**Background**

A regional airport operator washes its terminal floors every night, and can no longer staff the work. It will tender for a battery-powered floor scrubber-dryer that staff teach by driving a route once, and that then repeats the route alone among late travellers. Floors are smooth, wet and soiled with grit and detergent, at 5 to 40 °C.

**Goals**

- Wash and dry at least 1,500 m² an hour on straight runs, to within 60 mm of a wall on at least one side.
- Carry 65 litres of clean water, and take the same amount back on board.
- Clean for 2.5 hours on a charge, drawing 1,800 W at most on average. The operator's chargers give 24 V and 25 A.
- Stop within 500 mm from working speed, with full water, on a level floor. Never drive off a stair edge.
- Let one person rinse the dirty-water tank, reach the batteries and change wearing parts without lifting gear, opening whatever covers them with 100 N or less.

**Constraints**

- Pass doors 900 mm wide, fit a lift 1,400 mm deep and turn round in a corridor 1,500 mm wide.
- Stand no higher than 1,250 mm, so that staff see over it.
- Weigh at most 350 kg with batteries and empty tanks.
- Work on floors that slope up to 1 in 20.
- Meet IEC 63327, with stop functions to ISO 13849-1, PL d.
- Volume: 200 a year. Price aim: €38,000 ex works, with parts and labour under €19,000.
- The maker builds cleaning and municipal machines. It cuts, bends, welds, machines, paints and assembles in house, and buys castings, forgings, pressings, extrusions, plastics from all the usual processes, rubber, springs, electronics and drives.

## Design

**Turning round in a corridor**

At 0.7 m/s, chosen to stop in time on slopes too, 1,500 m² an hour needs 0.595 m of clean path. Runs overlap, so I take 650 mm, which gives 0.65 × 0.7 × 3,600 = 1,640 m² an hour. I plan for 310 kg dry and 65 kg of water, 375 kg in all.

A steered wheel under the nose, with fixed wheels at the back, is the familiar layout. It turns about its rear axle, though, and a nose 916 mm ahead of that sweeps a circle of 1,830 mm. I put two separately driven wheels near the middle instead, with two castors behind. The machine then spins about its own axle and sweeps about 1,260 mm.

A slope of 1 in 20 takes 375 × 9.81 × 0.05 = 184 N. Two gearmotors rated at 20 N m, on wheels of 100 mm radius, give 400 N, which leaves 216 N for rolling, brushes and squeegee. At 95 rpm that is 1 m/s and 199 W a wheel, from 250 W motors. Each wheel carries about 1,700 N on two 6006 bearings on a fixed hollow spindle, so the gearbox shaft passes through and brings only torque.

The price of a middle axle is that the machine nods when it brakes. Rated braking of 400 N, at an estimated centre of mass 368 mm up, makes 147 N m. The weight holds back about 66 N m. So a small castor hangs under the nose, 2 mm off the floor, on an arm preloaded with 290 N. At 475 mm from the axle that adds 138 N m, 1.4 times the need in all. A rigid castor would lift the drive wheels at the foot of a ramp. This one rises 29 mm, and 1 in 20 needs 22.

**Scrubbing to the wall**

One 650 mm disc would take 650 mm of length. Two 330 mm discs, 320 mm apart across and staggered by 95, take 425 mm, overlap by 10 in the path and clear each other by 4. If I centre them, the squeegee's end rollers stand 61 mm outside the bristles, which misses the wall target. I shift the brushes 102 mm and the squeegee 82 mm to the right, and the gap falls to 41. Only the right side can then clean along a wall.

The deck hangs on four parallel links, so it stays level. It weighs about 27 kg, and two springs press it to 45 kg. With friction of 0.5 at a mean radius of 130 mm, each brush needs about 14 N m, and its motor is rated at 18. A self-locking 1,500 N actuator lifts the 265 N deck by 44 mm. Its current limit holds it to 400 N in lifting, which leaves 135 N on a hand caught above the deck, still to be measured. The other 31 mm of stroke presses the springs and follows brush wear.

The squeegee trails from an upright pin and swings 30° each way, to stay behind the brushes in a turn. Its blade reaches 27 mm past them on the right and 67 on the left. A second actuator of the same type lifts it, far stronger than the 7 kg squeegee needs, but one type to stock. It could crush a hand against the frame, so its current in lifting must be limited too, to a force still to be found by test, and it must run down again when it stalls, or its self-locking screw would hold the hand fast. Its pin runs in slots, so the lowered blades float.

**Water above, batteries below**

At the brief's limit, 1,800 W for 2.5 h is 4.5 kWh, or 188 Ah at 24 V. Two 12 V, 205 Ah lead blocks weigh 116 kg. Lithium would be much lighter, but the mass limit still has 40 kg unspent and it costs more. Lead it is, low down and centred 135 mm behind the axle.

The clean tank is also the body: one hollow HDPE moulding that wraps round the batteries. The recovery tank lies above them. A battery drawer would avoid moving that tank, but it puts 116 kg on slides, with the console in the way behind. I tilt the empty tank instead, 90° to the right on two hinges. It weighs about 24 kg and makes 76 N m. A 300 N gas strut 121 mm below the hinges takes 36, and a hand 0.62 m out lifts the last 40 with about 65 N.

At 200 a year both tanks are rotationally moulded, because the moulds are cheap. The process asks for draft and generous radii, and strays by about 1%. So each screw hole under the body is a window sized by its distance from one datum, and the side panels stand 4 mm off the flanks. A blocked hose puts 0.2 bar on the recovery tank, or 0.02 × 410 × 567 = 4,650 N on its floor. It gets an 8 mm wall and moulded ribs. That they hold it at 40 °C has yet to be worked out.

The large covers are vacuum-formed, in ABS or smoked polycarbonate, for the same reason of tooling cost, and the flat side panels are cut from sheet. Lamp bezel, handle housing and flank pod are injection-moulded, since they need deep screw wells and thin walls. Small curved fittings are sintered PA12. The frame is mainly laser-cut and folded S235, located mostly by tabs in slots, welded, drilled in line at the link and arm pivots and powder-coated. The deck plate is aluminium: in steel it would weigh 7 kg more, and take half of the lift's 135 N of margin. The squeegee's beam is stainless, because it lives in dirty water.

**Stopping before the stairs**

Full, the machine stops in 0.7² × 375 / (2 × 400) = 0.23 m, plus 0.11 m for 0.15 s of delay: 0.34 m. Level scanners at front and rear see people but not a missing floor. A third looks down through a window in the front band and meets the floor 500 mm ahead of the soft edge. It sees a drop 650 mm before the nose castor gets there, and a 50 mm object 425 mm ahead of the edge. Scanners, edges, stop button and brake release all go to a bought safety controller with two contactors in series. When these open, spring brakes close.

Most power cables run along the left of the frame and most signals along the right, with slack at the deck and the tank hinges. The suction and drain hoses to the tilting tank are stretch hoses.

**Building and opening it**

The welded frame gets its wheels, squeegee arm and deck first, then pump, electronics and console. Bumper, front scanners and band follow, and the body comes down over the frame. Batteries, strut, recovery tank, panels and hood close it, and squeegee and brushes go on last. In service the brushes twist off three studs, the squeegee comes off with two knobs, and a hatch in the hood opens on the tank's mouth.

**Against the brief**

- Output: to be tested. Straight runs give 0.65 × 0.7 × 3,600 = 1,640 m²/h without overlap, at the 0.7 m/s that stopping on slopes asks for. The 1,500 need 595 mm of clean path, so runs may overlap by 55 mm at most. Wall gap: 41 mm with the end roller on the wall, or 48 with the squeegee swung. How close the machine steers by itself, and how well it repeats a route taught once, is to be tested.
- Water: missed. I estimate 63 L clean, and 58 L recovered before the full switch trips. The recovery tank and the hood over it must grow about 40 mm taller: 7,000,000 / (410 × 567) = 30, plus what walls and ribs take. Where the body gains 2 L is to be worked out.
- Running time and power: to be tested. I expect 55 A on average, 1,320 W, which uses 138 of 205 Ah. At 1,800 W it would use 91%, and lead gives less than its rating at either rate, and less again at 5 °C. Its discharge curves must show 138 Ah there, or the blocks must grow.
- Stopping: met by calculation on the level, to be tested wet. Down 1 in 20, stopping from 0.8 m/s would take about 0.68 m, more than the floor scanner's 0.65, so the safety controller must be set to hold the working speed to 0.7 m/s on every route: 0.7² × 375 / (2 × 216) + 0.7 × 0.15 = 0.53 m.
- Stair edges: met by calculation going forward on the level, where it sees the drop 650 mm before the nose castor and stops in 340. Backwards, nothing looks for a drop: a rear floor sensor must be added, or backing barred. To be tested.
- Opening force: not shown yet. It is about 65 N at the start, and a little more with the taller tank. The pull of the stretch hoses comes on top, and is to be tested; if the sum passes 100 N, the strut must be stronger. Closing works against strut and weight together, and is to be tested.
- Service by one person: met for rinsing, brushes and squeegee. Missed for changing the batteries, which at 58 kg each need a hoist. Would the buyer accept a hoist there, or pay for lighter lithium blocks?
- Charging: met, with a 50 A socket behind a 40 A fuse for the chargers' 25 A.
- Door: met, 789 mm wide, or 796 with the squeegee swung. Lift: met, 1,214 mm, or 1,229 with the squeegee swung. Corridor: met, 1,260 mm.
- Height: met, just under 1,100 mm, or 1,140 with the taller tank. Mass: met, 310 kg.
- Slope: met for castor travel. For torque, the drag of rolling, brushes and squeegee must still be added up against the 216 N left. Grip on a wet ramp is to be tested.
- Standards: open. PL d has to be calculated from the stop circuit's failure data, and the machine tested to IEC 63327.
- Price: not costed, which has to be done before release. Lead batteries, cheap moulds, flat-cut steel and bought drives serve it.

Two more places need watching on the first machine. The hood's front corner lies only about 2 mm off the body and may touch when the tank is full, so it must be trimmed back there. The foam seal round the handle stem grips lightly, and needs a smaller opening.

Open points, not yet in the model that follows:
- The force limit of the squeegee's lift holds up the machine's release until a test has set it.
- The 0.7 m/s limit does too, until the safety controller has it.
- Stair edges behind the machine do too, until it has a rear floor sensor or backing is barred.
- The larger tanks do too, as the moulds depend on them.
- The battery question does too: the need stands until the buyer answers, and lithium blocks would need ballast beside them. Only 43 kg less there, 135 mm behind the axle, uses up what braking has to spare: 66 + 138 − 147 = 57 N m.

design.py (build123d, millimetres) builds the pieces and their assembly, and ends with product, the parts list, where each made piece names the folder of its shop programs. Its other words: bodies: what moves as one, the first standing still; joins: how the copies of a body hold; joints: a tree, each at 0 in the pose drawn; stops: copies that meet at the end of a range; loops: pins that close a linkage; rolls: how it runs on the floor; springs: their two ends; cables: drawn only; order: each copy with the way it comes from, and how far; show: about six seconds of the product at work; along: threaded on before the wire is fixed; carries: the load of its use; yearly: how many are made in a year; spec: the ratings, loads, sizes and flows of such a product; drives: what moves each axis; tools: tool points with their payload. Part 1 of 6:

FILE: design.py
"""Autonomous floor scrubber. The nose points to -y; deck and squeegee stand out on the right flank, at -x."""

import math
from functools import cache

from build123d import *


# ---- Stock
THIN, LIGHT, SHEET, MID, PLATE, HEAVY, THICK = 1.52, 2.28, 3.04, 4.76, 6.35, 7.94, 9.53  # metal gauges
TANK_WALL, VACUUM_WALL, COVER_WALL, SKIN_WALL, MOULDED, GLAZING, RUBBER = 6, 8, 4, 3.5, 2.5, 3, 3
TUBE_W, TUBE_WALL, TUBE_R = 38.1, 2, 4  # square tube
TAB_L, TAB_PLAY = 20, 0.2  # tabs in slots locate the plates for welding
SIDES = (-1, 1)  # right, left

# ---- Outer skin
HALF, NOSE, TAIL = 310, -590, 430
NOSE_R, CORNER_R, TAIL_R, EDGE_R = 800, 170, 50, 14
DRAFT = 1.5
ROOF_Y0, ROOF_STEP = -720, 80
ROOF = [(600, 604), (638, 622), (684, 640), (763, 659), (855, 671), (918, 680), (965, 692), (997, 708), (1014, 727),
        (1019, 750), (1038, 779), (1073, 822), (1091, 876), (1091, 936), (1072, 970), (1037, 975), (990, 970)]  # heights at the crown and at the flank
SEAM_Z, SEAM_Y, SEAM_LEAN, SEAM_GAP = 650, -175, 38, 6  # the seam leans forward from the flanks and passes behind the dome
HOOD_Z, HOOD_TAIL = 656, 352
HOOD_SCREW_Y, HOOD_SCREW_Z = (-100, 180), 677
FLUTE_Y, FLUTE_Z, FLUTE_R = 245, 705, 70  # an upright flute in each flank of the hood
SCOOP, SCOOP_DEPTH, SCOOP_R = [(-70, 0), (-70, 335), (260, 455), (260, 0)], 4, 16  # y and z of the scoop in the body over each wheel
HATCH_Y, HATCH_W, HATCH_L, HATCH_LAP, HATCH_R = 108, 344, 154, 7, 12
HATCH_PIN_Y, HATCH_PIN_Z, HATCH_OPENS = 193, 1086, 188
LIP_HALF, LIP_Y, LIP_GAP, LIP_TOP = 50, (4, 48), 8, 12  # the finger lip on the hatch's front edge; its heights over the roof
MAGNET_Y, MAGNET_D, MAGNET_H = 18, 10, 3
VENT_D, VENT_X, VENT_Z, EXHAUST_AT = 11, range(-80, 81, 20), (990, 1010, 1030), (230, 730)  # in the hood's tail
DOME_TIP, DOME_FRONT, DOME_SCREWS = 176, -510, [(-146, -372), (0, -490), (146, -372)]  # screws
EYE_X, EYE_Y, EYE_Z, EYE_PORT = 82, -434, 806, 62
EYE_RIM = (58, 74, 2.5)  # seen from above: bore, outside; height over the dome
EYE_FLOOR, EYE_POCKET, EYE_PLATE_Y = 778, 118, -404
LAMP_HALF, LAMP_TOP, LAMP_BACK, LAMP_Z, LAMP_SCREW_X = 90, 593, -548, 538, 72
LENS_W, LENS_H, LENS_Y = 100, 56, -585
LAMP_BOARD, LAMP_BOARD_Y, LAMP_BOARD_HOLES = (110, 50), -566, (-49, 49)
CHIN_Z, BULKHEAD_Y = 500, -410
BAND_Z, BAND_TOP, BAND_R = 325, 496, 10
BAND_WINDOW, BAND_WINDOW_Z = (220, 26), 349  # the floor scanner looks out through it
BUMPER_Z, BUMPER_TOP, BUMPER_R = 50, 205, 12
BUMPER_CUT_Y, BUMPER_CUT_Z, BUMPER_CUT_R = -530, 176, 16  # the deck passes through the right corner; raised, it leaves 26 for a finger
EDGE_H, EDGE_OUT, EDGE_AHEAD, EDGE_FROM = 32, 11, 26, -225  # the safety edge stands out further ahead than at the side
DECK_EDGE_Z, DECK_EDGE_ARC = (63, 86), (160, 270)  # a second safety edge, round the deck where it stands out of the flank
SONAR_X, SONAR_Z, SONAR_D = (-150, 0, 150), 122, 19
PANEL_TOP, PANEL_REAR, PANEL_FOOT, PANEL_X = 340, -35, -100, HALF + 4  # the panels stand off the flanks by what these may stray
PANEL_GAP = (-114, 326)  # y and z to which the flank is open behind the panel
PANEL_SCREWS, PANEL_SONAR = [(-385, 200), (-385, 305), (-135, 200)], (-175, 275)
POD_Y, POD_Z, POD_OUT, POD_SCREW_Y = (205, 335), (490, 622), 24, 300
TIES, TIE_D, TIE_BORE, TIE_L = [(148, 467), (90, 454)], 25, 19, 86  # y and z of the tubes that tie each flank to the battery well's wall
CLIP_X, CLIP_Z, CLIP_SCREWS, CLIP_W, CLIP_REACH, CLIP_MOUTH = 252, (392, 612), [(0, -11), (0, 11)], 16, 22, 22
DRAIN_AT, DRAIN_D = (288, TAIL + SHEET + CLIP_REACH), 28
HIGH_CLIP = (379, 885)  # y and z on the console frame: it holds the recovery hose's plug above the dirty water

# ---- Chassis
FLOOR_Z = 160
FLOOR_TOP = FLOOR_Z + HEAVY
AXLE_X, AXLE_Y, WHEEL_R, WHEEL_W, RIM_R, ARCH_R = 244, 7, 100, 50, 85, 116
AXLE_PILOT, GEARBOX_PILOT, AXLE_PCD, CAP_PCD, AXLE_TABS = 50, 40, 68, 74, (-35, 35)
CASTOR_X, CASTOR_Y, CASTOR_H, CASTOR_HOLES, CASTOR_HALF = 140, 262, 128, (60, 80), 50  # they stand to either side of the squeegee's arm
TOWER_X, TOWER_HALF, TOWER_Y, TOWER_TOP, TOWER_TABS = -70, 54, (-120, -58), 440, (-89, 395)  # tabs: y in the floor, z in the bulkhead
RAIL_X, RAIL_END, RAIL_TOP, RAIL_TABS, RAIL_TAB_Z = 221, 77, 402, (-95, 40), 250  # rail and gusset take the nose's moment back to the axle
CROSS_TUBE = (-86, 372)  # y, z
# A sprung swivel castor under the nose, 2 above the floor, bears 290 N before it gives: with the weight that is 1.4 times the moment of
# rated braking on a full clean tank. It rises 29 for a ramp, and then bears 620 N.
TIP_AT, TIP_SCALE, TIP_Z, TIP_SWING, TIP_TONGUE = (78, -497), 0.75, 98, 11, 15
TIP_SPRING_D, TIP_SPRING_WIRE, TIP_SPRING_FREE, TIP_CUP = 46, 5, 116, (31.75, 1.5, 10)  # cup: tube, wall, length
SHELF_Z, SHELF_TABS, SCANNER_TABS, TIP_SEAT_X, TIP_SEAT_Y = BUMPER_TOP - COVER_WALL - PLATE, (-180, 120), (-70, 70), TOWER_X + TOWER_HALF, (-528, -466)
TIP_SPRING_L = SHELF_Z - TIP_Z - PLATE
DROP_AT, DROP_HOLES = [(s * 170, -532) for s in SIDES], 42  # they check the floor under the nose, at a start and at a creep
# The rotomoulded body strays by 1%, and grows freely from the datum: the first nose screw's slot holds it in x, the front body screws' slots in y.
STRAY, DATUM = 0.01, (-70, 150)
BULKHEAD_Z, NOSE_SCREWS = BUMPER_CUT_Z, [(x, -378) for x in (DATUM[0], 170)]
BODY_SCREWS = [(s * x, y) for s in SIDES for x, y in ((282, DATUM[1]), (286, 285))]
CHIN_SHIM, CHEEK_GAP, BODY_WASHER, SCREW_SLOT = 3.5, 7, (20, 2), 8  # the gap lies between the body's cheeks and the bulkhead
BAND_SCREWS = [(s * 125, y) for s in SIDES for y in (-475, -520)]
BUMPER_SCREWS = [(x, -427) for x in (-240, -175, 175, 240)]
WELL_HALF, WELL_Y, WELL_TOP, BAY_HALF, BAY_Y, PARTING_Z = 217, -241, 800, 271, -130, 615  # well and bay widen downward by the draft
HEEL = ((325, FLOOR_TOP), (TAIL, 345))  # the body's rear is cut away over the squeegee
FILLER_AT, FILLER_D, OUTLET_Y, OUTLET_Z, FEED_X, DRAIN_Y, DRAIN_Z = (262, 388), 44, 275, 200, 276, 348, 250
INSERT_D, INSERT_HEAD, INSERT_L, SLEEVE_D, SLEEVE_L = 14, 19, 16, 8, 3.2
GROMMETS = {"Large": (38, 41, 44), "Small": (22, 25, 30), "Plate": (19, 22, 26), "Stem": (11, 14, 18)}  # bore, hole, flange
BATTERY, BATTERY_X, BATTERY_Y, ROD_X, ROD_L = (178, 381, 335), 90, 142, 193, 380
BATTERY_PLAY = 2  # all round, in the tray
BATTERY_Z = FLOOR_TOP + SHEET
PLUS_POST = Vector(45 - BATTERY_X, BATTERY_Y + 163, BATTERY_Z + BATTERY[2] + 26)
LANE_X, LANE_Z = 207, ((268, 285, 414, 428, 442, 456, 470, 484), (268, 285, 302, 404, 420, 434, 452, 464))  # the cables beside the batteries, right and left
SCANNER_HOLES, FRONT_SCANNER, REAR_SCANNER = 56, (0, -500, BAND_Z + COVER_WALL), (110, 470, 385)
# A third scanner, in the band, looks down at a line across the floor: 500 ahead of the safety edge, 650 ahead of the nose castor
FLOOR_BEAM, FLOOR_TILT, SCAN_PLANE = Vector(0, -495, 405), 33, 68  # where its beam starts, how it dips, and how far it lies under the scanner's top
HANGER_HALF, HANGER_TOP, HANGER_Z = 65, 20, (426, 466)  # half its width, half the length of its seat, its feet on the bulkhead
SIGNAL_D, SIGNAL_HOLE, FRONT_SIGNAL, REAR_SIGNAL, SOUNDER_AT = 22, 22.5, (272, 300), (460, 850), (-165, 300)  # x, z on the bulkhead; y, z on the console's sides
BOSS_HOLE, BOSS_HIGH, SWITCH_D, SWITCH_SEAL = 22, 8, 16, (22, 2, 1.6)  # the float switches' weld-on bosses; seal: across, thick, squeezed
PUMP_AT, STRAINER_AT, RISER_AT = (100, -90), (270, -138), (200, 96)  # the strainer hangs under the left flank, where a hand reaches it
FLOOR_UNIT_HOLES = {"pump": 136, "strainer": 56}
STRAINER_BOWL, STRAINER_TAILS = (-6, -30), (-18, 6)  # from the middle of its foot
RELEASE_AT, RELEASE_D, RELEASE_PULL = Vector(272, 215, FLOOR_Z - 24), 16, 20  # the handle that frees both brakes for pushing
VALVE_AT, HUB_AT, HUB_HOLES = (70, 400), (-205, 452), 112  # on the back of the bulkhead: x, z
BULKHEAD_WAYS = [(0, 298), (20, 455)]  # for cables: x, z
CHEEK_WAYS = [(-190, 375), (-386, 240)]  # y, z

# ---- Brush deck and its lift
BRUSHES, BRUSH_R = [(-262, -315), (58, -220)], 165
DECK_MID = Vector(BRUSHES[0]) / 2 + Vector(BRUSHES[1]) / 2
DECK_SPAN = math.dist(*BRUSHES)
DECK_TURN = math.degrees(math.atan2(BRUSHES[1][1] - BRUSHES[0][1], BRUSHES[1][0] - BRUSHES[0][0]))
DECK_Z, DECK_R = 94.5, 150
DECK_TOP = DECK_Z + HEAVY
DECK_COVER_R, DECK_COVER_Z, DECK_COVER_EDGE, DECK_OPENING = 176, 38, 18, 122
DECK_SCREWS = [(s * DECK_SPAN / 2, t * 137) for s in SIDES for t in SIDES]
SKIRT_Z, SKIRT_SCREW_X, SKIRT_SCREW_Z = (2, 60), 25, 49
GEARBOX_EARS, MOTOR_OFFSET, NOZZLE_AT = [(-24, -52), (-24, 52), (85, -62), (85, 62)], 48, (22, -67)
HUB_Z, HUB_H, STUD_R = 60, 30, 40
SHAFT_D, KEY_W, KEYWAY_TO = 20, 6, 12.8
LINK_L, LINK_DROP, LINK_Y, LINK_Z = 200, 22, -88, (194, 274)
DECK_PIN_Y = LINK_Y - math.sqrt(LINK_L**2 - LINK_DROP**2)
POST_X, POST_L, SPRING_D, SPRING_WIRE, SPRING_FREE = 30, 60, 22, 2.2, 56
SADDLE_Z = DECK_TOP + POST_L - PLATE
LUG_H, LUG_R, LUG_GAP, PIN_D = 20, 12, 20.6, 6
ACTUATOR_IN, STROKE, DECK_LIFT, ARM_LIFT = 180, 75, 44, 45  # the rest of the stroke presses the brushes as they wear, and lets the squeegee float
SPRING_TRAVEL, PRESS = STROKE - DECK_LIFT, 18  # at 8.8 N/mm for the pair, 27 kg of deck become 45 kg on the floor
TIP_PIVOT = Vector(230, -465, TIP_Z + PLATE + LUG_H)
DECK_EYE = Vector(TOWER_X, DECK_PIN_Y, SADDLE_Z + PLATE + LUG_H)
DECK_HEAD = DECK_EYE + Vector(0, 0, ACTUATOR_IN + DECK_LIFT)

# ---- Squeegee and its lift
BEAM_X, BEAM_Z = -82, 50
BEAM_TOP = BEAM_Z + SHEET
REAR_ARC, FRONT_ARC = (20, 500, 48), (-90, 565, 40)  # y of the centre, radius of the blade's seat, half angle
RIB_Z, BLADE_TOP, STRAP_Z, BLADE_SCREW_Z = 20, 48, (22, 46), 34
BLADE_SCREWS = (-0.85, -0.45, 0, 0.45, 0.85)  # shares of the half angle
NOTCHES, NOTCH = 8, (6, 8)  # in the front blade
SPIGOT_Y, SPIGOT_D, SPIGOT_L = 497.5, 38.1, 50  # for 38 mm suction hose
ROLLER_R, ROLLER_W, END_ROLLER, TRAIL_WHEEL = 30, 14, (356, 320), (181, 527)
BLADE_FOLD, BLADE_HOLE = 5, 10  # the blades fold over so far before the wheels bear, and are set in their wide holes
KNOB_X, KNOB_Y = 70, 492
ARM_Y, ARM_Z, HANGER_X, SWING_Y, SWING_Z, SWING, STOP_R = 100, 88, 26, 250, 78, 30, 50
NECK_HALF, FORK_Y, FORK_MOUTH, FORK_THROAT, FORK_TABS = 22, 281, (50, 86.5), 112, (-25, 25)  # the fork's V: x and z of its mouth, z of its throat
ARM_PIVOT, FLOAT_SLOT = Vector(BEAM_X, ARM_Y, ARM_Z + PLATE + LUG_H), 45
ARM_EYE = Vector(BEAM_X, 377, ARM_PIVOT.Z + FLOAT_SLOT)
ARM_HEAD = ARM_EYE + Vector(0, 0, ACTUATOR_IN + ARM_LIFT)
BOSS_D, BOSS_L, BOSS_BORE = 25, 27.6, 14

# ---- Recovery tank
TANK_HALF, TANK_Y, TANK_Z, TANK_SLOPE, TANK_HIP = 205, (-232, 335), (558, 928), (262, 108), (55, 68)  # slope and hip: run, drop
TANK_CORNER_R = 50  # the upright front corners swing past the well's corners and the body's shoulder as the tank tilts
RIB_R, RIB_DEPTH, SIDE_RIBS, FRONT_RIBS, REAR_RIBS = 25, 22, (30, 140, 250), (-70, 70), (80,)  # they carry the suction's 0.2 bar, and run out at both ends
TANK_PARTING, SHORT_RIB_Y = 805, -80  # the side ribs under the slope rise from the floor, and end at the mould's parting line
FLOOR_RIBS, ROOF_RIBS, ROOF_RIB_L, GUTTER_X = (-135, -25, 85, 195), (-140, -35), 190, -135  # the floor's ribs leave a gutter along the right wall
CHANNEL_X, CHANNEL_R, CHANNEL_Y = -85, 30, 312  # the suction hose rises in it
FUSE_STEP_Y, FUSE_STEP_H = 288, 12  # the floor steps up over the battery's main fuse and its leads
RETURN_R, RETURN_RISE, RETURN_TAIL = 50, 8, 40  # the inlet's return bend reaches down into the channel
MOUTH_AT, MOUTH_SIZE, MOUTH_KNOB, GASKET_W = (0, 102), (200, 96), 126, 10
FAN_AT, FAN_TURN, FAN_PORT, FAN_EAR_R, INLET_AT, FULL_AT = (40, 242), 90, 68, 80, (CHANNEL_X, CHANNEL_Y - 2 * RETURN_R), (122, 178)
GASKET_D, GASKET, SQUEEZED, CAP_T = (136, 114), 5, 3.5, 6
INLET_L, INLET_GROOVE, INLET_KEY = 22, (-15.5, -13.5), 6  # its spigot inside the tank, with a groove and a notch for the basket
BASKET_RING = (37, 2.5)  # the O-ring in the basket's collar: bore, cord
BASKET_R, BASKET_Z, BASKET_WALL, BASKET_OFFSET, BASKET_TURN, SPLASH_Z = 44, (-140, -10), 2.5, 18, 130, -50  # heights from the tank's top; the full switch trips at -60
TANK_DRAIN, TANK_SCREWS, TANK_FOOT_SCREW, TANK_PLAY = (-160, 302), [(y, 622) for y in (-25, 195)], (20, 262), 6  # screwed on the left, free on the right
HINGE_X, HINGE_Z, HINGE_Y, HINGE_LEAF, TILT, HINGE_STOP = -318, 654, (75, 245), 4, 90, 100  # the hinges' own stop bears only when the strut is unpinned
# The tank stands upright when the strut is right out and locked: 300 N on an arm of 120 to 170, against 76 N m of empty tank. Shut, it lies under the cradle with 5 of its stroke left.
STRUT_OUT, STRUT_STROKE, STRUT_LUG_H = 585, 250, 22
STRUT_Y, STRUT_POST_W, STRUT_POST_TOP = BATTERY_Y + 70, 80, 640  # it pushes between the hinges, from a post on the chassis, and lies between two rows of cell caps
STRUT_DROP = HINGE_Z - TANK_Z[0] + SHEET + STRUT_LUG_H
STRUT_FOOT = Vector(MID + STRUT_LUG_H - RAIL_X, STRUT_Y + 5, HINGE_Z - STRUT_DROP)
STRUT_ARM = STRUT_FOOT.Z + math.sqrt(STRUT_OUT**2 - (HINGE_X + STRUT_DROP - STRUT_FOOT.X) ** 2) - HINGE_Z
STRUT_HEAD = Vector(HINGE_X + STRUT_ARM, STRUT_FOOT.Y, HINGE_Z - STRUT_DROP)
STRUT_L = (STRUT_HEAD - STRUT_FOOT).length
TILT_SWITCH_AT, DRAIN_RISE = (-262, 150), (20, 56)  # how far the drain elbows stand off the recovery tank and the body
FINGER_GAP = (280, (-10, 110), 630)  # x, y and z of the recess under the hood's left rim
CRADLE_Y, CRADLE_Z = (-140, 280), SEAM_Z + 4.5

# ---- Console
FRAME_Y, FRAME_HALF, FRAME_DEPTH, FRAME_TOP = ARM_EYE.Y + LUG_H, 208, 31, 975
WEB_Y = FRAME_Y + MID
RIM_Y = WEB_Y + SQUEEZED  # the cover and the control panel lie on foam gaskets, which sleeves stop at 70% of their thickness
CONSOLE_HALF, CONSOLE_Z, CONSOLE_Y, CONSOLE_SLANT, CONSOLE_RIM = 174, (425, 948), 520, 100, 22
CONSOLE_SCREWS = [(s * 183, z) for s in SIDES for z in (450, 690, 920)]
LOUVRE_Z, LOUVRE, LOUVRE_LAP, LOUVRE_SCREWS = (500, 690), (176, 52), 18, (196, 72)  # air goes in below and out above; their opening, flange and screw pitches
WEEP_X, WEEP_D = 140, 5  # two holes drain the cover's underside
CONTROL_PANEL, CONTROL_LAP = (310, 104), 15
CONTROL_SCREWS = [(s * 148, t * 45) for s in SIDES for t in SIDES]
DISPLAY_X, KEYPAD_X, SELECTOR_X, STOP_X, RESET_AT, RESET_D = -88, 0, 62, 114, (88, -26), 16
STEM_W, STEM_Z, STEM_END, BAR_D, BAR_Y, BAR_HALF, BAR_PIN = TUBE_W, 790, 542, 22.225, 570, 205, 6
BAR_WALL, PLUG_D, PLUG_BORE, PLUG_Y, PLUG_SCREW_Y = 4.76, 33.8, 12, (497, 592), 532  # the handle pulls out of its stem, and the console cover slides off
HOUSING = (62, 34, 32)  # half its width, its reach ahead of the bar, half its height
STEM_WAY, PLUG_WAY, WAY_D = WEB_Y + 70, 550, 11  # y at which the thumb stick's lead goes out and in; its M8 plugs pass
WEB_UNITS = {"traction": (-88, 560, 136, 90), "cleaning": (88, 560, 136, 90), "computer": (-88, 690, 136, 100),
             "board": (88, 690, 110, 80), "first contactor": (62, 790, 0, 70), "second contactor": (130, 790, 0, 70), "charging": (88, 225, 60, 0),
             "safety": (-108, 785, 102, 0), "fuses": (-42, 465, 96, 0)}  # x, z, screw pitches
SOCKET_D, SOCKET_L = 36, 30  # the charging socket's body, behind its flange
SAFETY_BOARD, BOARD_T, STANDOFF_H = (120, 90), 1.6, 8
SAFETY_HOLES = [(s * WEB_UNITS["board"][2] / 2, t * WEB_UNITS["board"][3] / 2) for s in SIDES for t in SIDES]
BOARD_PLUGS = {"supply": (42, 34), "key": (22, 34), "first contactor": (2, 34), "second contactor": (-30, 34), "hub": (38, -34), "computer": (16, -34), "safety": (-24, -34)}
WEB_WAYS, SCANNER_WAY = [(-148, 465), (70, 465), (135, 465)], (110, 360)  # for cables: x, z
HOSE_WINDOW, DRAIN_WAY = (2, 305), (-148, 270)  # for the suction hose and the recovery tank's drain hose: x, z


# ---- Shapes and places that several pieces share

FLOOR_UP = (Align.CENTER, Align.CENTER, Align.MIN)
HANGING = (Align.CENTER, Align.CENTER, Align.MAX)
UP, DOWN, FORE, AFT = (0, 0, 1), (0, 0, -1), (0, -1, 0), (0, 1, 0)


def seat(point, out, across=None):
    """A place on a face, with z pointing out of it."""
    return Plane(Vector(point), across or ((0, 1, 0) if abs(Vector(out).normalized().X) > 0.999 else Vector(1, 0, 0) - Vector(out).normalized() * Vector(out).normalized().X), out).location


def upright(x, thickness=0, side=1):
    """The place of a plate drawn in y and z, with one face at x and its thickness toward side."""
    return Plane.YZ.offset(x if side > 0 else x - thickness).location


def mirrored(half):
    return half + [(-x, y) for x, y in half[::-1]]


def stray_window(at):
    """The opening for an M6 screw of the body, which lets it stray from the datum."""
    with BuildSketch() as window:
        RectangleRounded(*[6.6 + math.ceil(2 * STRAY * abs(p - q)) for p, q in zip(at, DATUM)], 3)
    return Pos(at) * window.face()


def polar(radius, degrees):
    return radius * math.cos(math.radians(degrees)), radius * math.sin(math.radians(degrees))


def web_holes(unit):
    x, z, across, up = WEB_UNITS[unit]
    return sorted({(x + s * across / 2, z + t * up / 2) for s in SIDES for t in SIDES})


def outline(points, radius=0, plane=Plane.XY):
    with BuildSketch() as shape:
        with BuildLine():
            Polyline(*points, close=True)
        make_face()
        if radius:
            fillet(shape.vertices(), radius)
    face = shape.face()
    return plane * (face if face.normal_at().Z > 0 else -face)


def folded(line, thickness, radius, plane):
    """The section of a sheet that is folded along line, with that inside radius; the metal lies left of the line."""
    line = [Vector(p) for p in line]
    ways = [(b - a).normalized() for a, b in zip(line, line[1:])]
    left = [Vector(-w.Y, w.X) for w in ways]
    other = [p + (a + b) * (thickness / (1 + a.dot(b))) for p, a, b in zip(line, left[:1] + left, left + left[-1:])]
    with BuildSketch() as section:
        add(outline(line + other[::-1]))
        for p, q, a, b in zip(line[1:], other[1:], ways, ways[1:]):
            for corner, r in zip((q, p) if a.cross(b).Z > 0 else (p, q), (radius, radius + thickness)):
                fillet(section.vertices().sort_by_distance(corner)[0], r)
    return plane * section.face()


def turned(profile):
    """Half the section of a round piece, from (radius, z)."""
    return outline(profile, plane=Plane.XZ)


def block(x, y, z, radius=0, grow=0):
    """A box between limits with rounded edges, grown all round."""
    box = Solid.make_box(*(hi - lo + 2 * grow for lo, hi in (x, y, z)), Plane((x[0] - grow, y[0] - grow, z[0] - grow)))
    return box.fillet(radius + grow, box.edges()) if radius else box


def barb(start, way, length, d=12):
    return Solid.make_cylinder(d / 2, length, Plane(start, z_dir=way))


def roof_z(x, y):
    """The roof is arched across, and runs from nose to tail on a cubic B-spline with ROOF as its control points."""
    k, t = divmod((y - ROOF_Y0) / ROOF_STEP, 1)
    weights = ((1 - t) ** 3, 3 * t**3 - 6 * t * t + 4, -3 * t**3 + 3 * t * t + 3 * t + 1, t**3)
    return sum(w / 6 * (crown - (crown - flank) * (x / HALF) ** 2) for w, (crown, flank) in zip(weights, ROOF[int(k) - 1:]))


def roof_over(x, y, depth=0):
    """The point over (x, y) that lies depth under the roof, and the roof's normal there."""
    u, v = x, y
    for _ in range(12):
        normal = Vector(roof_z(u - 0.5, v) - roof_z(u + 0.5, v), roof_z(u, v - 0.5) - roof_z(u, v + 0.5), 1).normalized()
        point = Vector(u, v, roof_z(u, v)) - normal * depth
        u, v = u + x - point.X, v + y - point.Y
    return point, normal


@cache
def under_roof(depth=0):
    grid = [[roof_over(x, y, depth)[0] for x in range(-330, 331, 30)] for y in range(-610, 451, 20)]
    return Solid.extrude(Face.make_surface_from_array_of_points(grid, 0.03, min_deg=3, max_deg=5), (0, 0, -1100))


def plan(z, inset=0, tail=TAIL):
    """The outline from above: a bowed nose with large corners, straight flanks and a square tail."""
    with BuildSketch() as shape:
        with Locations((0, NOSE + NOSE_R)):
            Circle(NOSE_R - inset)
        with Locations((0, tail - inset)):
            Rectangle(2 * (HALF - inset), 2 * NOSE_R, align=(Align.CENTER, Align.MAX), mode=Mode.INTERSECT)
        fillet(shape.vertices().group_by(Axis.Y)[0], CORNER_R - inset)
        fillet(shape.vertices().group_by(Axis.Y)[-1], TAIL_R - inset)
    return Pos(0, 0, z) * shape.face()


def core(foot, draft, tail, below=0):
    """What lies EDGE_R inside the skin above foot, and runs on below it. Grown again, it has every outer edge rounded."""
    with BuildPart() as form:
        extrude(plan(foot - below, EDGE_R - below * math.tan(math.radians(draft)), tail), 1120 + below - foot, dir=UP, taper=draft)
        add(under_roof(EDGE_R), mode=Mode.INTERSECT)
    return form.part


def grown(form, depth):
    return form.solid().offset_3d([], EDGE_R - depth, kind=Kind.ARC)


def seam(x, gap=0):
    """Where the seam's leaning plane meets the roof, seen from above and moved aft by gap."""
    y = SEAM_Y
    for _ in range(20):
        y = (y + SEAM_Y - (roof_z(x, y) - SEAM_Z) * math.tan(math.radians(SEAM_LEAN))) / 2
    return x, y + gap


def behind_seam():
    end = seam(HALF - 8, SEAM_GAP)
    with BuildSketch() as shape:
        with BuildLine():
            for stations in ((-end[0], -245, -DOME_TIP), (-DOME_TIP, 0, DOME_TIP), (DOME_TIP, 245, end[0])):
                ThreePointArc(*[seam(x, SEAM_GAP) for x in stations])
            Polyline(*mirrored([end, (HALF + 8, end[1]), (HALF + 8, 600)]))
        make_face()
        fillet([shape.vertices().sort_by_distance((s * end[0], end[1]))[0] for s in SIDES], 12)
    return shape.face()


def on_nose(x, z, foot, draft):
    """The seat at x, z on a drafted wall whose outline at foot is the plan's bow."""
    lean = math.radians(draft)
    radius = NOSE_R - (z - foot) * math.tan(lean)
    way = Vector(x, -math.sqrt(radius**2 - x**2)).normalized()
    return seat(Vector(0, NOSE + NOSE_R, z) + way * radius, way * math.cos(lean) + Vector(0, 0, math.sin(lean)))


def on_arc(arc, offset, share):
    """The seat of a blade screw, offset from the blade's seat toward the side that it is turned from."""
    y, radius, half = arc
    way = Vector(polar(1, 90 + share * half))
    return seat(Vector(0, y, BLADE_SCREW_Z) + way * (radius + offset), way * math.copysign(1, offset))


def on_well(side, y, z, across):
    """The seat on a drafted wall of the battery well."""
    lean = math.radians(DRAFT)
    out = Vector(-side * math.cos(lean), 0, -math.sin(lean))
    return seat((side * (WELL_HALF + (WELL_TOP - z) * math.tan(lean)), y, z), out, across)


def on_console(x, y, z):
    """The seat on a drafted wall of the console's cover; one of x and z is given as -1 or 1, for that side."""
    lean, (z0, z1) = math.radians(DRAFT), CONSOLE_Z
    inset, out = (y - RIM_Y) * math.tan(lean), Vector(x, 0, 0) if abs(x) == 1 else Vector(0, 0, z)
    point = (x * (CONSOLE_HALF - inset), y, z) if out.X else (x, y, (z0 + z1) / 2 + z * ((z1 - z0) / 2 - inset))
    return seat(point, out * math.cos(lean) + Vector(0, math.sin(lean), 0))


ON_HOOD = [seat((s * (HALF - (HOOD_SCREW_Z - HOOD_Z) * math.tan(math.radians(DRAFT))), y, HOOD_SCREW_Z), (s * math.cos(math.radians(DRAFT)), 0, math.sin(math.radians(DRAFT))), AFT) for s in SIDES for y in HOOD_SCREW_Y]
ON_BUMPER = [on_nose(x, SONAR_Z, BUMPER_Z, DRAFT) for x in SONAR_X]
ON_HINGES = [seat((HINGE_X + 36, y + s * 34, SEAM_Z), UP) for y in HINGE_Y for s in SIDES]
HINGE_STUDS = [(HINGE_X + x, y) for y in HINGE_Y for x in (36, 62)]
ON_CHIN = [seat((x, y, CHIN_Z), DOWN) for x, y in NOSE_SCREWS]
ON_SOLE = [seat((x, y, FLOOR_TOP), DOWN) for x, y in BODY_SCREWS]
ON_NOTCH = [seat((s * LAMP_SCREW_X, LAMP_BACK, LAMP_Z), FORE) for s in SIDES]
ON_EYE_FLOOR = [seat((s * 40, EYE_Y + 2, EYE_FLOOR), UP) for s in SIDES]
ON_FLANK = [seat((-HALF, POD_SCREW_Y, z), (-1, 0, 0)) for z in (POD_Z[0] + 30, POD_Z[1] - 30)]
ON_TAIL = [seat((s * CLIP_X, TAIL, z), AFT, (s, 0, 0)) for s in SIDES for z in CLIP_Z]
ON_CLIPS = [at * Pos(p) for at in ON_TAIL for p in CLIP_SCREWS]
ON_DOME = [seat(*roof_over(x, y)) for x, y in DOME_SCREWS]
BODY_INSERTS = ON_SOLE + ON_CHIN + ON_HINGES + ON_NOTCH + ON_EYE_FLOOR + ON_FLANK + ON_CLIPS + ON_DOME
OUTLETS = [on_well(s, OUTLET_Y, OUTLET_Z, AFT) for s in SIDES] + [seat((FEED_X, PANEL_GAP[0], OUTLET_Z), FORE, UP)]  # two join the legs, one feeds the pump
ON_TIES = [seat((s * HALF, y, z), (s, 0, 0)) for s in SIDES for y, z in TIES]
BODY_DRAIN = on_well(1, DRAIN_Y, DRAIN_Z, AFT)
LEVEL_SWITCH = on_well(-1, 60, 262, AFT)
ON_CRADLE = [seat((TANK_HALF, y, z), (1, 0, 0)) for y, z in TANK_SCREWS] + [seat((*TANK_FOOT_SCREW, TANK_Z[0]), DOWN)]
ON_MOUTH = [seat((MOUTH_AT[0] + s * MOUTH_KNOB, MOUTH_AT[1], TANK_Z[1]), UP) for s in SIDES]
FAN_EARS = [polar(FAN_EAR_R, a) for a in (30 + FAN_TURN, 150 + FAN_TURN, 270 + FAN_TURN)]
ON_FAN = [seat((FAN_AT[0] + x, FAN_AT[1] + y, TANK_Z[1]), UP) for x, y in FAN_EARS]
TANK_INSERTS = ON_CRADLE + ON_MOUTH + ON_FAN
TANK_OUTLET, TANK_INLET, FULL_SWITCH = seat((*TANK_DRAIN, TANK_Z[0]), DOWN, AFT), seat((*INLET_AT, TANK_Z[1]), UP, AFT), seat((*FULL_AT, TANK_Z[1]), UP)
TAIL_OUT = Vector(0, *polar(1, DRAFT))
ON_EXHAUST, *ON_VENTS = [seat((x, HOOD_TAIL - (z - HOOD_Z) * math.tan(math.radians(DRAFT)), z), TAIL_OUT, (0, -TAIL_OUT.Z, TAIL_OUT.Y))
                         for x, z in [EXHAUST_AT] + [(x, z) for z in VENT_Z for x in VENT_X]]
ON_MAGNET = seat(*roof_over(0, MAGNET_Y))
ON_HIGH_CLIP = seat((-FRAME_HALF, *HIGH_CLIP), (-1, 0, 0), AFT)
CONTROLS = seat((0, CONSOLE_Y - CONSOLE_SLANT / 2, CONSOLE_Z[1] - CONSOLE_SLANT / 2), (0, 1, 1), (-1, 0, 0))
ON_SIGNALS = [seat((s * FRONT_SIGNAL[0], BULKHEAD_Y, FRONT_SIGNAL[1]), FORE) for s in SIDES] + [on_console(s, *REAR_SIGNAL) for s in SIDES]
ON_SOUNDER = seat((SOUNDER_AT[0], BULKHEAD_Y, SOUNDER_AT[1]), FORE)
ON_WEEPS = [on_console(s * WEEP_X, RIM_Y + 16, -1) for s in SIDES]
ON_LOUVRES = [seat((0, CONSOLE_Y, z), AFT) for z in LOUVRE_Z]
LOUVRE_HOLES = [(s * LOUVRE_SCREWS[0] / 2, t * LOUVRE_SCREWS[1] / 2) for s in SIDES for t in SIDES]
FLOOR_SCANNER = Location(FLOOR_BEAM, (FLOOR_TILT, 0, 0)) * Pos(0, 0, SCAN_PLANE)
DECK = Location((DECK_MID.X, DECK_MID.Y, 0), DECK_TURN)


# ---- Body, tanks and covers


def pocket(half, y, top, radius, grow=0):
    """A drafted core of the mould's lower half, sized at its top and grown all round."""
    lean = math.radians(DRAFT)
    wider = grow / math.cos(lean) + top * math.tan(lean)
    with BuildPart() as form:
        with BuildSketch():
            with Locations((0, sum(y) / 2)):
                Rectangle(2 * (half + wider), y[1] - y[0] + 2 * wider)
        extrude(amount=top + grow, taper=DRAFT)
        fillet(form.edges(), radius + grow)
    return form.part


def battery_well(grow=0):
    return pocket(WELL_HALF, (WELL_Y, 600), WELL_TOP, 40, grow)


def hood_seat():
    """What lies above and behind the seam, grown by EDGE_R."""
    step, lean = seam(HALF - 8)[1], math.tan(math.radians(SEAM_LEAN))
    side = outline([(step, SEAM_Z), (600, SEAM_Z), (600, 1200), (SEAM_Y - (1200 - SEAM_Z) * lean, 1200), (step, SEAM_Z + (SEAM_Y - step) / lean)], 6)
    with BuildPart() as form:
        extrude(Plane.YZ * Face(side.outer_wire().offset_2d(EDGE_R)), 400, both=True)
    return form.part


def scoops(points, x):
    """The mould's beads for a shallow, soft-edged scoop in each flank, whose floor lies at x; grown by EDGE_R."""
    with BuildPart() as beads:
        extrude(outline(points, 2 * SCOOP_R, Plane.YZ.offset(x - EDGE_R)), 3 * SCOOP_R, dir=(1, 0, 0))
        fillet(beads.faces().sort_by(Axis.X)[0].edges(), SCOOP_R + EDGE_R)
        mirror(about=Plane.YZ)
    return beads.part


@cache
def body_core():
    far, r = (-400, 400), EDGE_R
    with BuildPart() as form:
        add(core(FLOOR_TOP + r, 0, TAIL))
        add(hood_seat(), mode=Mode.SUBTRACT)
        add(battery_well(r), mode=Mode.SUBTRACT)
        add(pocket(BAY_HALF, (-700, BAY_Y), CHIN_Z, 12, r), mode=Mode.SUBTRACT)  # bay over the deck
        add(block(far, (-700, BULKHEAD_Y + MID + CHEEK_GAP), (0, CHIN_Z), 5, r), mode=Mode.SUBTRACT)  # seat of the band
        add(block(far, (-700, PANEL_GAP[0]), (0, PANEL_GAP[1]), 16, r), mode=Mode.SUBTRACT)
        with Locations((0, AXLE_Y, WHEEL_R)):
            Cylinder(ARCH_R + r, 800, rotation=(0, 90, 0), mode=Mode.SUBTRACT)
        (y0, z0), (y1, z1) = HEEL
        split(bisect_by=Plane((0, y0, z0), z_dir=(0, z0 - z1, y1 - y0)).offset(r))
        add(block((-LAMP_HALF - 4, LAMP_HALF + 4), (-700, LAMP_BACK), (400, LAMP_TOP + 4), 4, r), mode=Mode.SUBTRACT)
        add(block((FINGER_GAP[0], 400), FINGER_GAP[1], (FINGER_GAP[2], 800), 6, r), mode=Mode.SUBTRACT)
        add(block((-EYE_POCKET, EYE_POCKET), (-700, -200), (EYE_FLOOR, 1100), 8, r), mode=Mode.SUBTRACT)  # under the dome
        add(scoops(SCOOP, HALF - SCOOP_DEPTH), mode=Mode.SUBTRACT)
    return form.part


@cache
def body_form(depth=0):
    """The body as moulded, or the room for the clean water inside it."""
    return grown(body_core(), depth)


def make_body():
    with BuildPart() as body:
        add(body_form())
        add(body_form(TANK_WALL), mode=Mode.SUBTRACT)
        with Locations(*BODY_INSERTS):
            CounterSinkHole(INSERT_D / 2, INSERT_HEAD / 2, TANK_WALL + 1, 90)
        with Locations(*ON_TIES):
            Hole(TIE_D / 2, TIE_L + 2)
        with Locations(*OUTLETS):
            Hole(8, TANK_WALL + 1)
        with Locations(LEVEL_SWITCH):
            Hole(BOSS_HOLE / 2, TANK_WALL + 1)
        with Locations(BODY_DRAIN):
            Hole(12.5, 2 * TANK_WALL + 3)
        with Locations((*FILLER_AT, SEAM_Z)):
            Hole(FILLER_D / 2, TANK_WALL + 1)
    return body.part


FLANK_TIE = [(TIE_BORE / 2, -TIE_L), (TIE_D / 2 - 1, -TIE_L), (TIE_D / 2, 1 - TIE_L), (TIE_D / 2, 0), (16.5, 0), (16.5, 2), (TIE_BORE / 2, 2)]


def make_flank_tie():
    """Welded to both walls of a leg, it keeps the water from bellying them."""
    with BuildPart() as tie:
        revolve(turned(FLANK_TIE), Axis.Z)
    return tie.part


@cache
def hood_core():
    """The flutes lean in more than the flanks: they start from nothing, and run out through the roof's edge."""
    lean = math.radians(DRAFT + 1)
    foot = HALF - (FLUTE_Z - HOOD_Z) * math.tan(math.radians(DRAFT)) + FLUTE_R
    with BuildPart() as form:
        add(core(HOOD_Z, DRAFT, HOOD_TAIL, 60))
        with Locations(*[seat((s * foot, FLUTE_Y, FLUTE_Z), (-s * math.sin(lean), 0, math.cos(lean))) for s in SIDES]):
            Cylinder(FLUTE_R + EDGE_R, 800, mode=Mode.SUBTRACT)
    return form.part


@cache
def hood_form(depth=0):
    return grown(hood_core(), depth).split(Plane.XY.offset(HOOD_Z))


def hatch_outline(inset=0):
    with BuildSketch() as shape:
        with Locations((0, HATCH_Y)):
            RectangleRounded(HATCH_W - 2 * inset, HATCH_L - 2 * inset, HATCH_R)
    return shape.face()


def make_hood():
    with BuildPart() as hood:
        add(hood_form())
        extrude(behind_seam(), 1200, dir=UP, mode=Mode.INTERSECT)
        add(hood_form(COVER_WALL), mode=Mode.SUBTRACT)
        extrude(hatch_outline(HATCH_LAP), 1200, dir=UP, mode=Mode.SUBTRACT)
        with Locations(*ON_HOOD):
            Hole(2.75, COVER_WALL + 1)
        with Locations(*ON_VENTS):
            Hole(VENT_D / 2, COVER_WALL + 1)  # for the suction motor's cooling air and the batteries' gas
        with Locations(ON_EXHAUST):
            Hole(SPIGOT_D / 2, COVER_WALL + 1)
        with Locations(ON_MAGNET):
            Hole(MAGNET_D / 2 + 0.05, COVER_WALL + 1)
    return hood.part


def make_hatch():
    with BuildPart() as hatch:
        extrude(Pos(0, 0, 800) * hatch_outline(), 400, dir=UP)
        add(under_roof(-GLAZING - 0.1), mode=Mode.INTERSECT)
        add(under_roof(-0.1), mode=Mode.SUBTRACT)
    return hatch.part


def make_hatch_lip():
    """A finger goes under either side; the foot between carries the catch's magnet."""
    edge = HATCH_Y - HATCH_L / 2
    with BuildPart() as lip:
        with BuildSketch(Plane.XY.offset(950)):
            with Locations((0, sum(LIP_Y) / 2)):
                RectangleRounded(2 * LIP_HALF, LIP_Y[1] - LIP_Y[0], 10)
        extrude(amount=150)
        add(under_roof(-LIP_TOP), mode=Mode.INTERSECT)
        add(under_roof(-GLAZING - 0.2), mode=Mode.SUBTRACT)
        add(under_roof(-LIP_GAP) & block((-60, 60), (-10, edge - 1), (900, 1100)), mode=Mode.SUBTRACT)
        with Locations(ON_MAGNET * Pos(0, 0, 0.5)):
            Cylinder(MAGNET_D / 2 + 4, LIP_GAP + 1, align=FLOOR_UP)
            Cylinder(MAGNET_D / 2 + 0.1, MAGNET_H, align=FLOOR_UP, mode=Mode.SUBTRACT)
    return lip.part


def dome_outline():
    right, back, left = (seam(x, -1) for x in (-DOME_TIP, 0, DOME_TIP))
    with BuildSketch() as shape:
        with BuildLine():
            ThreePointArc(right, back, left)
            ThreePointArc(left, (0, DOME_FRONT), right)
        make_face()
        fillet(shape.vertices(), 4)
        with Locations(*[(s * EYE_X, EYE_Y) for s in SIDES]):
            Circle(EYE_PORT / 2, mode=Mode.SUBTRACT)
    return shape.face()


def make_dome():
    with BuildPart() as dome:
        extrude(Pos(0, 0, 650) * dome_outline(), 400, dir=UP)
        add(under_roof(-GLAZING - 0.1), mode=Mode.INTERSECT)
        add(under_roof(-0.1), mode=Mode.SUBTRACT)
        with Locations(*ON_DOME):
            Hole(SLEEVE_D / 2 + 0.25, GLAZING + 1)
    return dome.part


def make_left_eye_rim():
    """It frames the eye's port, and reaches down into it."""
    bore, outside, high = EYE_RIM
    sleeve = lambda d: barb((EYE_X, EYE_Y, 700), UP, 200, d)
    with BuildPart() as rim:
        add(sleeve(outside) & under_roof(-GLAZING - 0.2 - high))
        add(under_roof(-GLAZING - 0.2) - sleeve(EYE_PORT - 0.6), mode=Mode.SUBTRACT)
        add([under_roof(-0.1), sleeve(bore)], mode=Mode.SUBTRACT)
    return rim.part


def make_right_eye_rim():
    with BuildPart() as rim:
        add(mirror(make_left_eye_rim(), Plane.YZ, mode=Mode.PRIVATE))
    return rim.part


def tub(rim, height, radius, depth):
    """A drafted tub that rises (or sinks, if height is negative) from the outline rim."""
    with BuildPart() as form:
        extrude(rim if height > 0 else -rim, abs(height) - depth, taper=DRAFT)
        fillet(form.edges().group_by(Axis.Z)[-1 if height > 0 else 0], radius - depth)
    return form.part


def band_form(depth=0):
    return tub(plan(BAND_TOP, depth, -280), BAND_Z - BAND_TOP, BAND_R, depth)


def scanner_notch():
    with BuildSketch() as notch:
        with Locations((0, FRONT_SCANNER[1] - 43)):
            RectangleRounded(86, 160, 8, align=(Align.CENTER, Align.MIN))
    return notch.face()


def band_window():
    with BuildSketch() as window:
        with Locations((0, BAND_WINDOW_Z)):
            RectangleRounded(*BAND_WINDOW, 10)
    return Plane.XZ.offset(-NOSE) * window.face()


def make_front_band():
    with BuildPart() as band:
        add(band_form())
        add(band_form(COVER_WALL), mode=Mode.SUBTRACT)
        split(bisect_by=Plane((0, BULKHEAD_Y - 1, 0), z_dir=FORE))
        extrude(scanner_notch(), BAND_Z + 2 * COVER_WALL, dir=UP, mode=Mode.SUBTRACT)
        extrude(band_window(), 30, dir=AFT, mode=Mode.SUBTRACT)
        with Locations(*[(x, y, BAND_Z) for x, y in BAND_SCREWS]):
            Hole(2.75, COVER_WALL + 1)
    return band.part


def scanner_holes(at):
    return [(at[0] + s * SCANNER_HOLES / 2, at[1]) for s in SIDES]


def bumper_form(depth=0):
    return tub(plan(BUMPER_Z, depth, -280), BUMPER_TOP - BUMPER_Z, BUMPER_R, depth)

def make_bumper():
    with BuildPart() as bumper:
        add(bumper_form())
        add(bumper_form(COVER_WALL), mode=Mode.SUBTRACT)
        split(bisect_by=Plane((0, BULKHEAD_Y - 1, 0), z_dir=FORE))
        extrude(outline([(0, 0), (BUMPER_CUT_Y, 0), (BUMPER_CUT_Y, BUMPER_CUT_Z), (0, BUMPER_CUT_Z)], BUMPER_CUT_R, Plane.YZ), -HALF - 10, dir=(1, 0, 0), mode=Mode.SUBTRACT)
        with Locations(*[(x, y, BUMPER_TOP) for x, y in BUMPER_SCREWS]):
            Hole(2.75, COVER_WALL + 1)
        with Locations(*[(x, y, BUMPER_TOP) for x, y in BAND_SCREWS]):
            Hole(5, COVER_WALL + 1)  # for the driver of the band's screws
        with Locations(*ON_BUMPER):
            Hole(SONAR_D / 2, COVER_WALL + 1)
    return bumper.part


def make_side_panel():
    with BuildPart() as panel:
        with BuildSketch():
            add(outline([(BULKHEAD_Y + 2, BULKHEAD_Z), (PANEL_FOOT, BULKHEAD_Z), (PANEL_REAR, PANEL_TOP), (BULKHEAD_Y + 2, PANEL_TOP)], 10))
            with Locations((-305, 256)):
                RectangleRounded(84, 70, 14, mode=Mode.SUBTRACT)  # cools the brush motor
            with Locations(PANEL_SONAR):
                Circle(SONAR_D / 2, mode=Mode.SUBTRACT)
            with Locations(*PANEL_SCREWS):
                Circle(2.75, mode=Mode.SUBTRACT)
        extrude(amount=COVER_WALL)
    return panel.part


def wells(seats, depth, height):
    """Drafted wells that sink screw heads in a moulding, or the walls round them."""
    return [at * Solid.make_cone(6 + depth, 6 + depth + height / 40, height, Plane.XY.offset(0 if depth else SLEEVE_L)) for at in seats]


ON_POD = [Pos(at.position.Y, -at.position.Z) for at in ON_FLANK]


def pod_form(depth=0):
    """A wedge that fends walls off the hinges and the drain hose; z stands out of the flank."""
    (y0, y1), (z0, z1) = POD_Y, POD_Z
    with BuildPart() as form:
        with BuildSketch():
            with Locations(((y0 + y1) / 2, -(z0 + z1) / 2)):
                RectangleRounded(y1 - y0 - 2 * depth, z1 - z0 - 2 * depth, 8 - depth)
        extrude(amount=POD_OUT + 5, taper=DRAFT)
        split(bisect_by=Plane((y1, 0, POD_OUT), z_dir=(7 - POD_OUT, 0, y1 - y0)).offset(-depth), keep=Keep.BOTTOM)
        fillet(form.faces().sort_by(Axis.Z)[-1].edges(), 4 - depth)
        add(wells(ON_POD, depth, 30), mode=Mode.SUBTRACT)
    return form.part


def make_flank_pod():
    with BuildPart() as pod:
        add(pod_form())
        add(pod_form(MOULDED), mode=Mode.SUBTRACT)
        with Locations(*ON_POD):
            Hole(SLEEVE_D / 2 + 0.1, 5)
    return pod.part


def bezel_form(depth=0):
    with BuildPart() as form:
        with BuildSketch(Plane.XZ.offset(-LAMP_BACK)):
            with Locations((0, (CHIN_Z + LAMP_TOP) / 2)):
                RectangleRounded(2 * (LAMP_HALF - depth), LAMP_TOP - CHIN_Z - 2 * depth, 6 - depth)
        extrude(amount=50, taper=DRAFT)
        extrude(plan(0, depth), 700, dir=UP, mode=Mode.INTERSECT)
        with BuildSketch(Plane.XZ.offset(-LENS_Y - depth)):  # seat of the lens
            with Locations((0, LAMP_Z)):
                SlotOverall(LENS_W + 0.6 + 2 * depth, LENS_H + 0.6 + 2 * depth)
        extrude(amount=10, taper=-DRAFT, mode=Mode.SUBTRACT)
        add(wells(ON_NOTCH, depth, 50), mode=Mode.SUBTRACT)
    return form.part


def make_lamp_bezel():
    with BuildPart() as bezel:
        add(bezel_form())
        add(bezel_form(MOULDED), mode=Mode.SUBTRACT)
        with BuildSketch(Plane.XZ.offset(-LENS_Y)):
            with Locations((0, LAMP_Z)):
                SlotOverall(LENS_W - 12, LENS_H - 10)
        extrude(amount=-MOULDED, mode=Mode.SUBTRACT)
        with Locations(*[seat((x, LAMP_BOARD_Y - BOARD_T, LAMP_Z), FORE) for x in LAMP_BOARD_HOLES]):
            Cone(3, 3.3, LAMP_BOARD_Y - BOARD_T - LENS_Y - 1, align=FLOOR_UP)
            Hole(1.1, 12)
        with Locations(*ON_NOTCH):
            Hole(SLEEVE_D / 2 + 0.1, 5)
        extrude(outline(mirrored([(8, LAMP_BACK), (6, LAMP_BACK - 13)]), plane=Plane.XY.offset(CHIN_Z - 1)), 6, dir=UP, mode=Mode.SUBTRACT)  # cable way
    return bezel.part


def make_lamp_lens():
    with BuildPart() as lens:
        with BuildSketch():
            SlotOverall(LENS_W, LENS_H)
        extrude(amount=GLAZING)
    return lens.part


def circuit_board(size, holes):
    with BuildPart() as board:
        with BuildSketch():
            RectangleRounded(*size, 3)
            with Locations(*holes):
                Circle(1.6, mode=Mode.SUBTRACT)
        extrude(amount=BOARD_T)
    return board.part


def make_lamp_board():
    return circuit_board(LAMP_BOARD, [(x, 0) for x in LAMP_BOARD_HOLES])


def make_safety_board():
    return circuit_board(SAFETY_BOARD, SAFETY_HOLES)


def make_eye_bracket():
    half = EYE_POCKET - 12
    with BuildPart() as bracket:
        extrude(folded([(EYE_Y - 9, EYE_FLOOR), (EYE_PLATE_Y + THIN, EYE_FLOOR), (EYE_PLATE_Y + THIN, EYE_Z + 30)], THIN, 2, Plane.YZ), half, both=True)
        extrude(outline(mirrored([(half, 700), (half, EYE_Z + 8), (EYE_X + 8, EYE_Z + 24), (60, EYE_Z + 30)]), plane=Plane.XZ), 600, dir=FORE, mode=Mode.INTERSECT)
        with Locations(*[seat((s * EYE_X, EYE_PLATE_Y, EYE_Z), FORE) for s in SIDES]):
            Hole(12.2, 5)
        with Locations(*ON_EYE_FLOOR):
            Hole(3.3, 5)
    return bracket.part


HATCH_AXIS = Axis((0, HATCH_PIN_Y, HATCH_PIN_Z), (-1, 0, 0))


STRAP_FACE = Plane(HATCH_AXIS.position, (1, 0, 0), (0, *polar(1, 109))).offset(4)  # open, it lies flat on the bracket


def make_hatch_bracket():
    with BuildPart() as bracket:
        add(block((-30, 30), (HATCH_PIN_Y - 5, HATCH_PIN_Y + 34), (HATCH_PIN_Z - 20, HATCH_PIN_Z + 10)))
        split(bisect_by=Plane(Face.make_rect(1, 1, STRAP_FACE).rotate(HATCH_AXIS, HATCH_OPENS)))
        for x in ((-30, -15.4), (15.4, 30)):
            add([block(x, (HATCH_PIN_Y - 5, HATCH_PIN_Y + 5), (HATCH_PIN_Z - 12, HATCH_PIN_Z)), barb((x[0], HATCH_PIN_Y, HATCH_PIN_Z), (1, 0, 0), x[1] - x[0], 10)])
        add(under_roof(-0.1), mode=Mode.SUBTRACT)
        with Locations(seat(HATCH_AXIS.position, (1, 0, 0))):
            Hole(1.65, 40)
    return bracket.part


def make_hatch_strap():
    edge = HATCH_Y + HATCH_L / 2
    with BuildPart() as strap:
        add([block((-30, 30), (edge - 27, edge), (1050, 1100)), block((-15, 15), (edge - 1, HATCH_PIN_Y - 1.5), (HATCH_PIN_Z - 3.4, 1100))])
        split(bisect_by=STRAP_FACE, keep=Keep.BOTTOM)
        with Locations(seat(HATCH_AXIS.position, (1, 0, 0))):
            Cylinder(3.7, 30)
            Hole(1.75, 40)
        add(under_roof(-GLAZING - 0.2) & block((-40, 40), (150, edge + 0.5), (1000, 1100)), mode=Mode.SUBTRACT)
    return strap.part


def rib(length):
    """The mould's bead for a round-ended rib along x, grown by EDGE_R."""
    with BuildPart() as bead:
        with BuildSketch(Plane.XZ):
            SlotCenterToCenter(length, 2 * (RIB_R + EDGE_R))
            split(bisect_by=Plane.XZ)
        revolve(axis=Axis.X)
    return bead.part


@cache
def tank_core():
    """What lies EDGE_R inside the recovery tank: a hipped box with ribs sunk into every large face but the flat top."""
    (y0, y1), (z0, z1), r = TANK_Y, TANK_Z, EDGE_R
    inset = lambda points: Face(outline(points).outer_wire().offset_2d(-r, Kind.INTERSECTION))
    slope = Plane((0, y0, z1 - TANK_SLOPE[1]), (1, 0, 0), (0, -TANK_SLOPE[1], TANK_SLOPE[0]))
    out, tall = RIB_R - RIB_DEPTH, z1 - z0
    with BuildPart() as form:
        extrude(Plane.YZ * inset([(y0, z0), (y1, z0), (y1, z1), (y0 + TANK_SLOPE[0], z1), (y0, z1 - TANK_SLOPE[1])]), TANK_HALF, both=True)
        extrude(Plane.XZ * inset(mirrored([(TANK_HALF, z0), (TANK_HALF, z1 - TANK_HIP[1]), (TANK_HALF - TANK_HIP[0], z1)])), y1, both=True, mode=Mode.INTERSECT)
        fillet(form.edges().filter_by(Axis.Z).group_by(Axis.Y)[0], TANK_CORNER_R - r)
        with BuildSketch(Plane.XY.offset(z0)):
            with Locations(*[(s * (TANK_HALF + out), y) for s in SIDES for y in SIDE_RIBS], *[(x, y0 - out) for x in FRONT_RIBS], *[(x, y1 + out) for x in REAR_RIBS]):
                Circle(RIB_R + r)
            with Locations((CHANNEL_X, CHANNEL_Y + 20)):
                SlotCenterToCenter(40, 2 * (CHANNEL_R + r), rotation=90)
        extrude(amount=tall, mode=Mode.SUBTRACT)
        add([seat((s * (TANK_HALF + out), SHORT_RIB_Y, TANK_PARTING - RIB_R - r - tall / 2), (-s, 0, 0), UP) * rib(tall) for s in SIDES], mode=Mode.SUBTRACT)
        add([Pos(GUTTER_X + RIB_R + TANK_HALF, y, z0 - out) * rib(2 * TANK_HALF) for y in FLOOR_RIBS], mode=Mode.SUBTRACT)
        add(block((CHANNEL_X, 400), (FUSE_STEP_Y, 400), (0, z0 + FUSE_STEP_H), 6, r), mode=Mode.SUBTRACT)
        add([slope.location * Pos(0, (y - y0) / slope.y_dir.Y, out) * Rot(180, 0, 0) * rib(ROOF_RIB_L) for y in ROOF_RIBS], mode=Mode.SUBTRACT)
    return form.part


@cache
def tank_form(depth=0):
    return grown(tank_core(), depth)


def mouth(grow=0):
    with BuildSketch() as shape:
        SlotOverall(MOUTH_SIZE[0] + 2 * grow, MOUTH_SIZE[1] + 2 * grow)
    return shape.face()
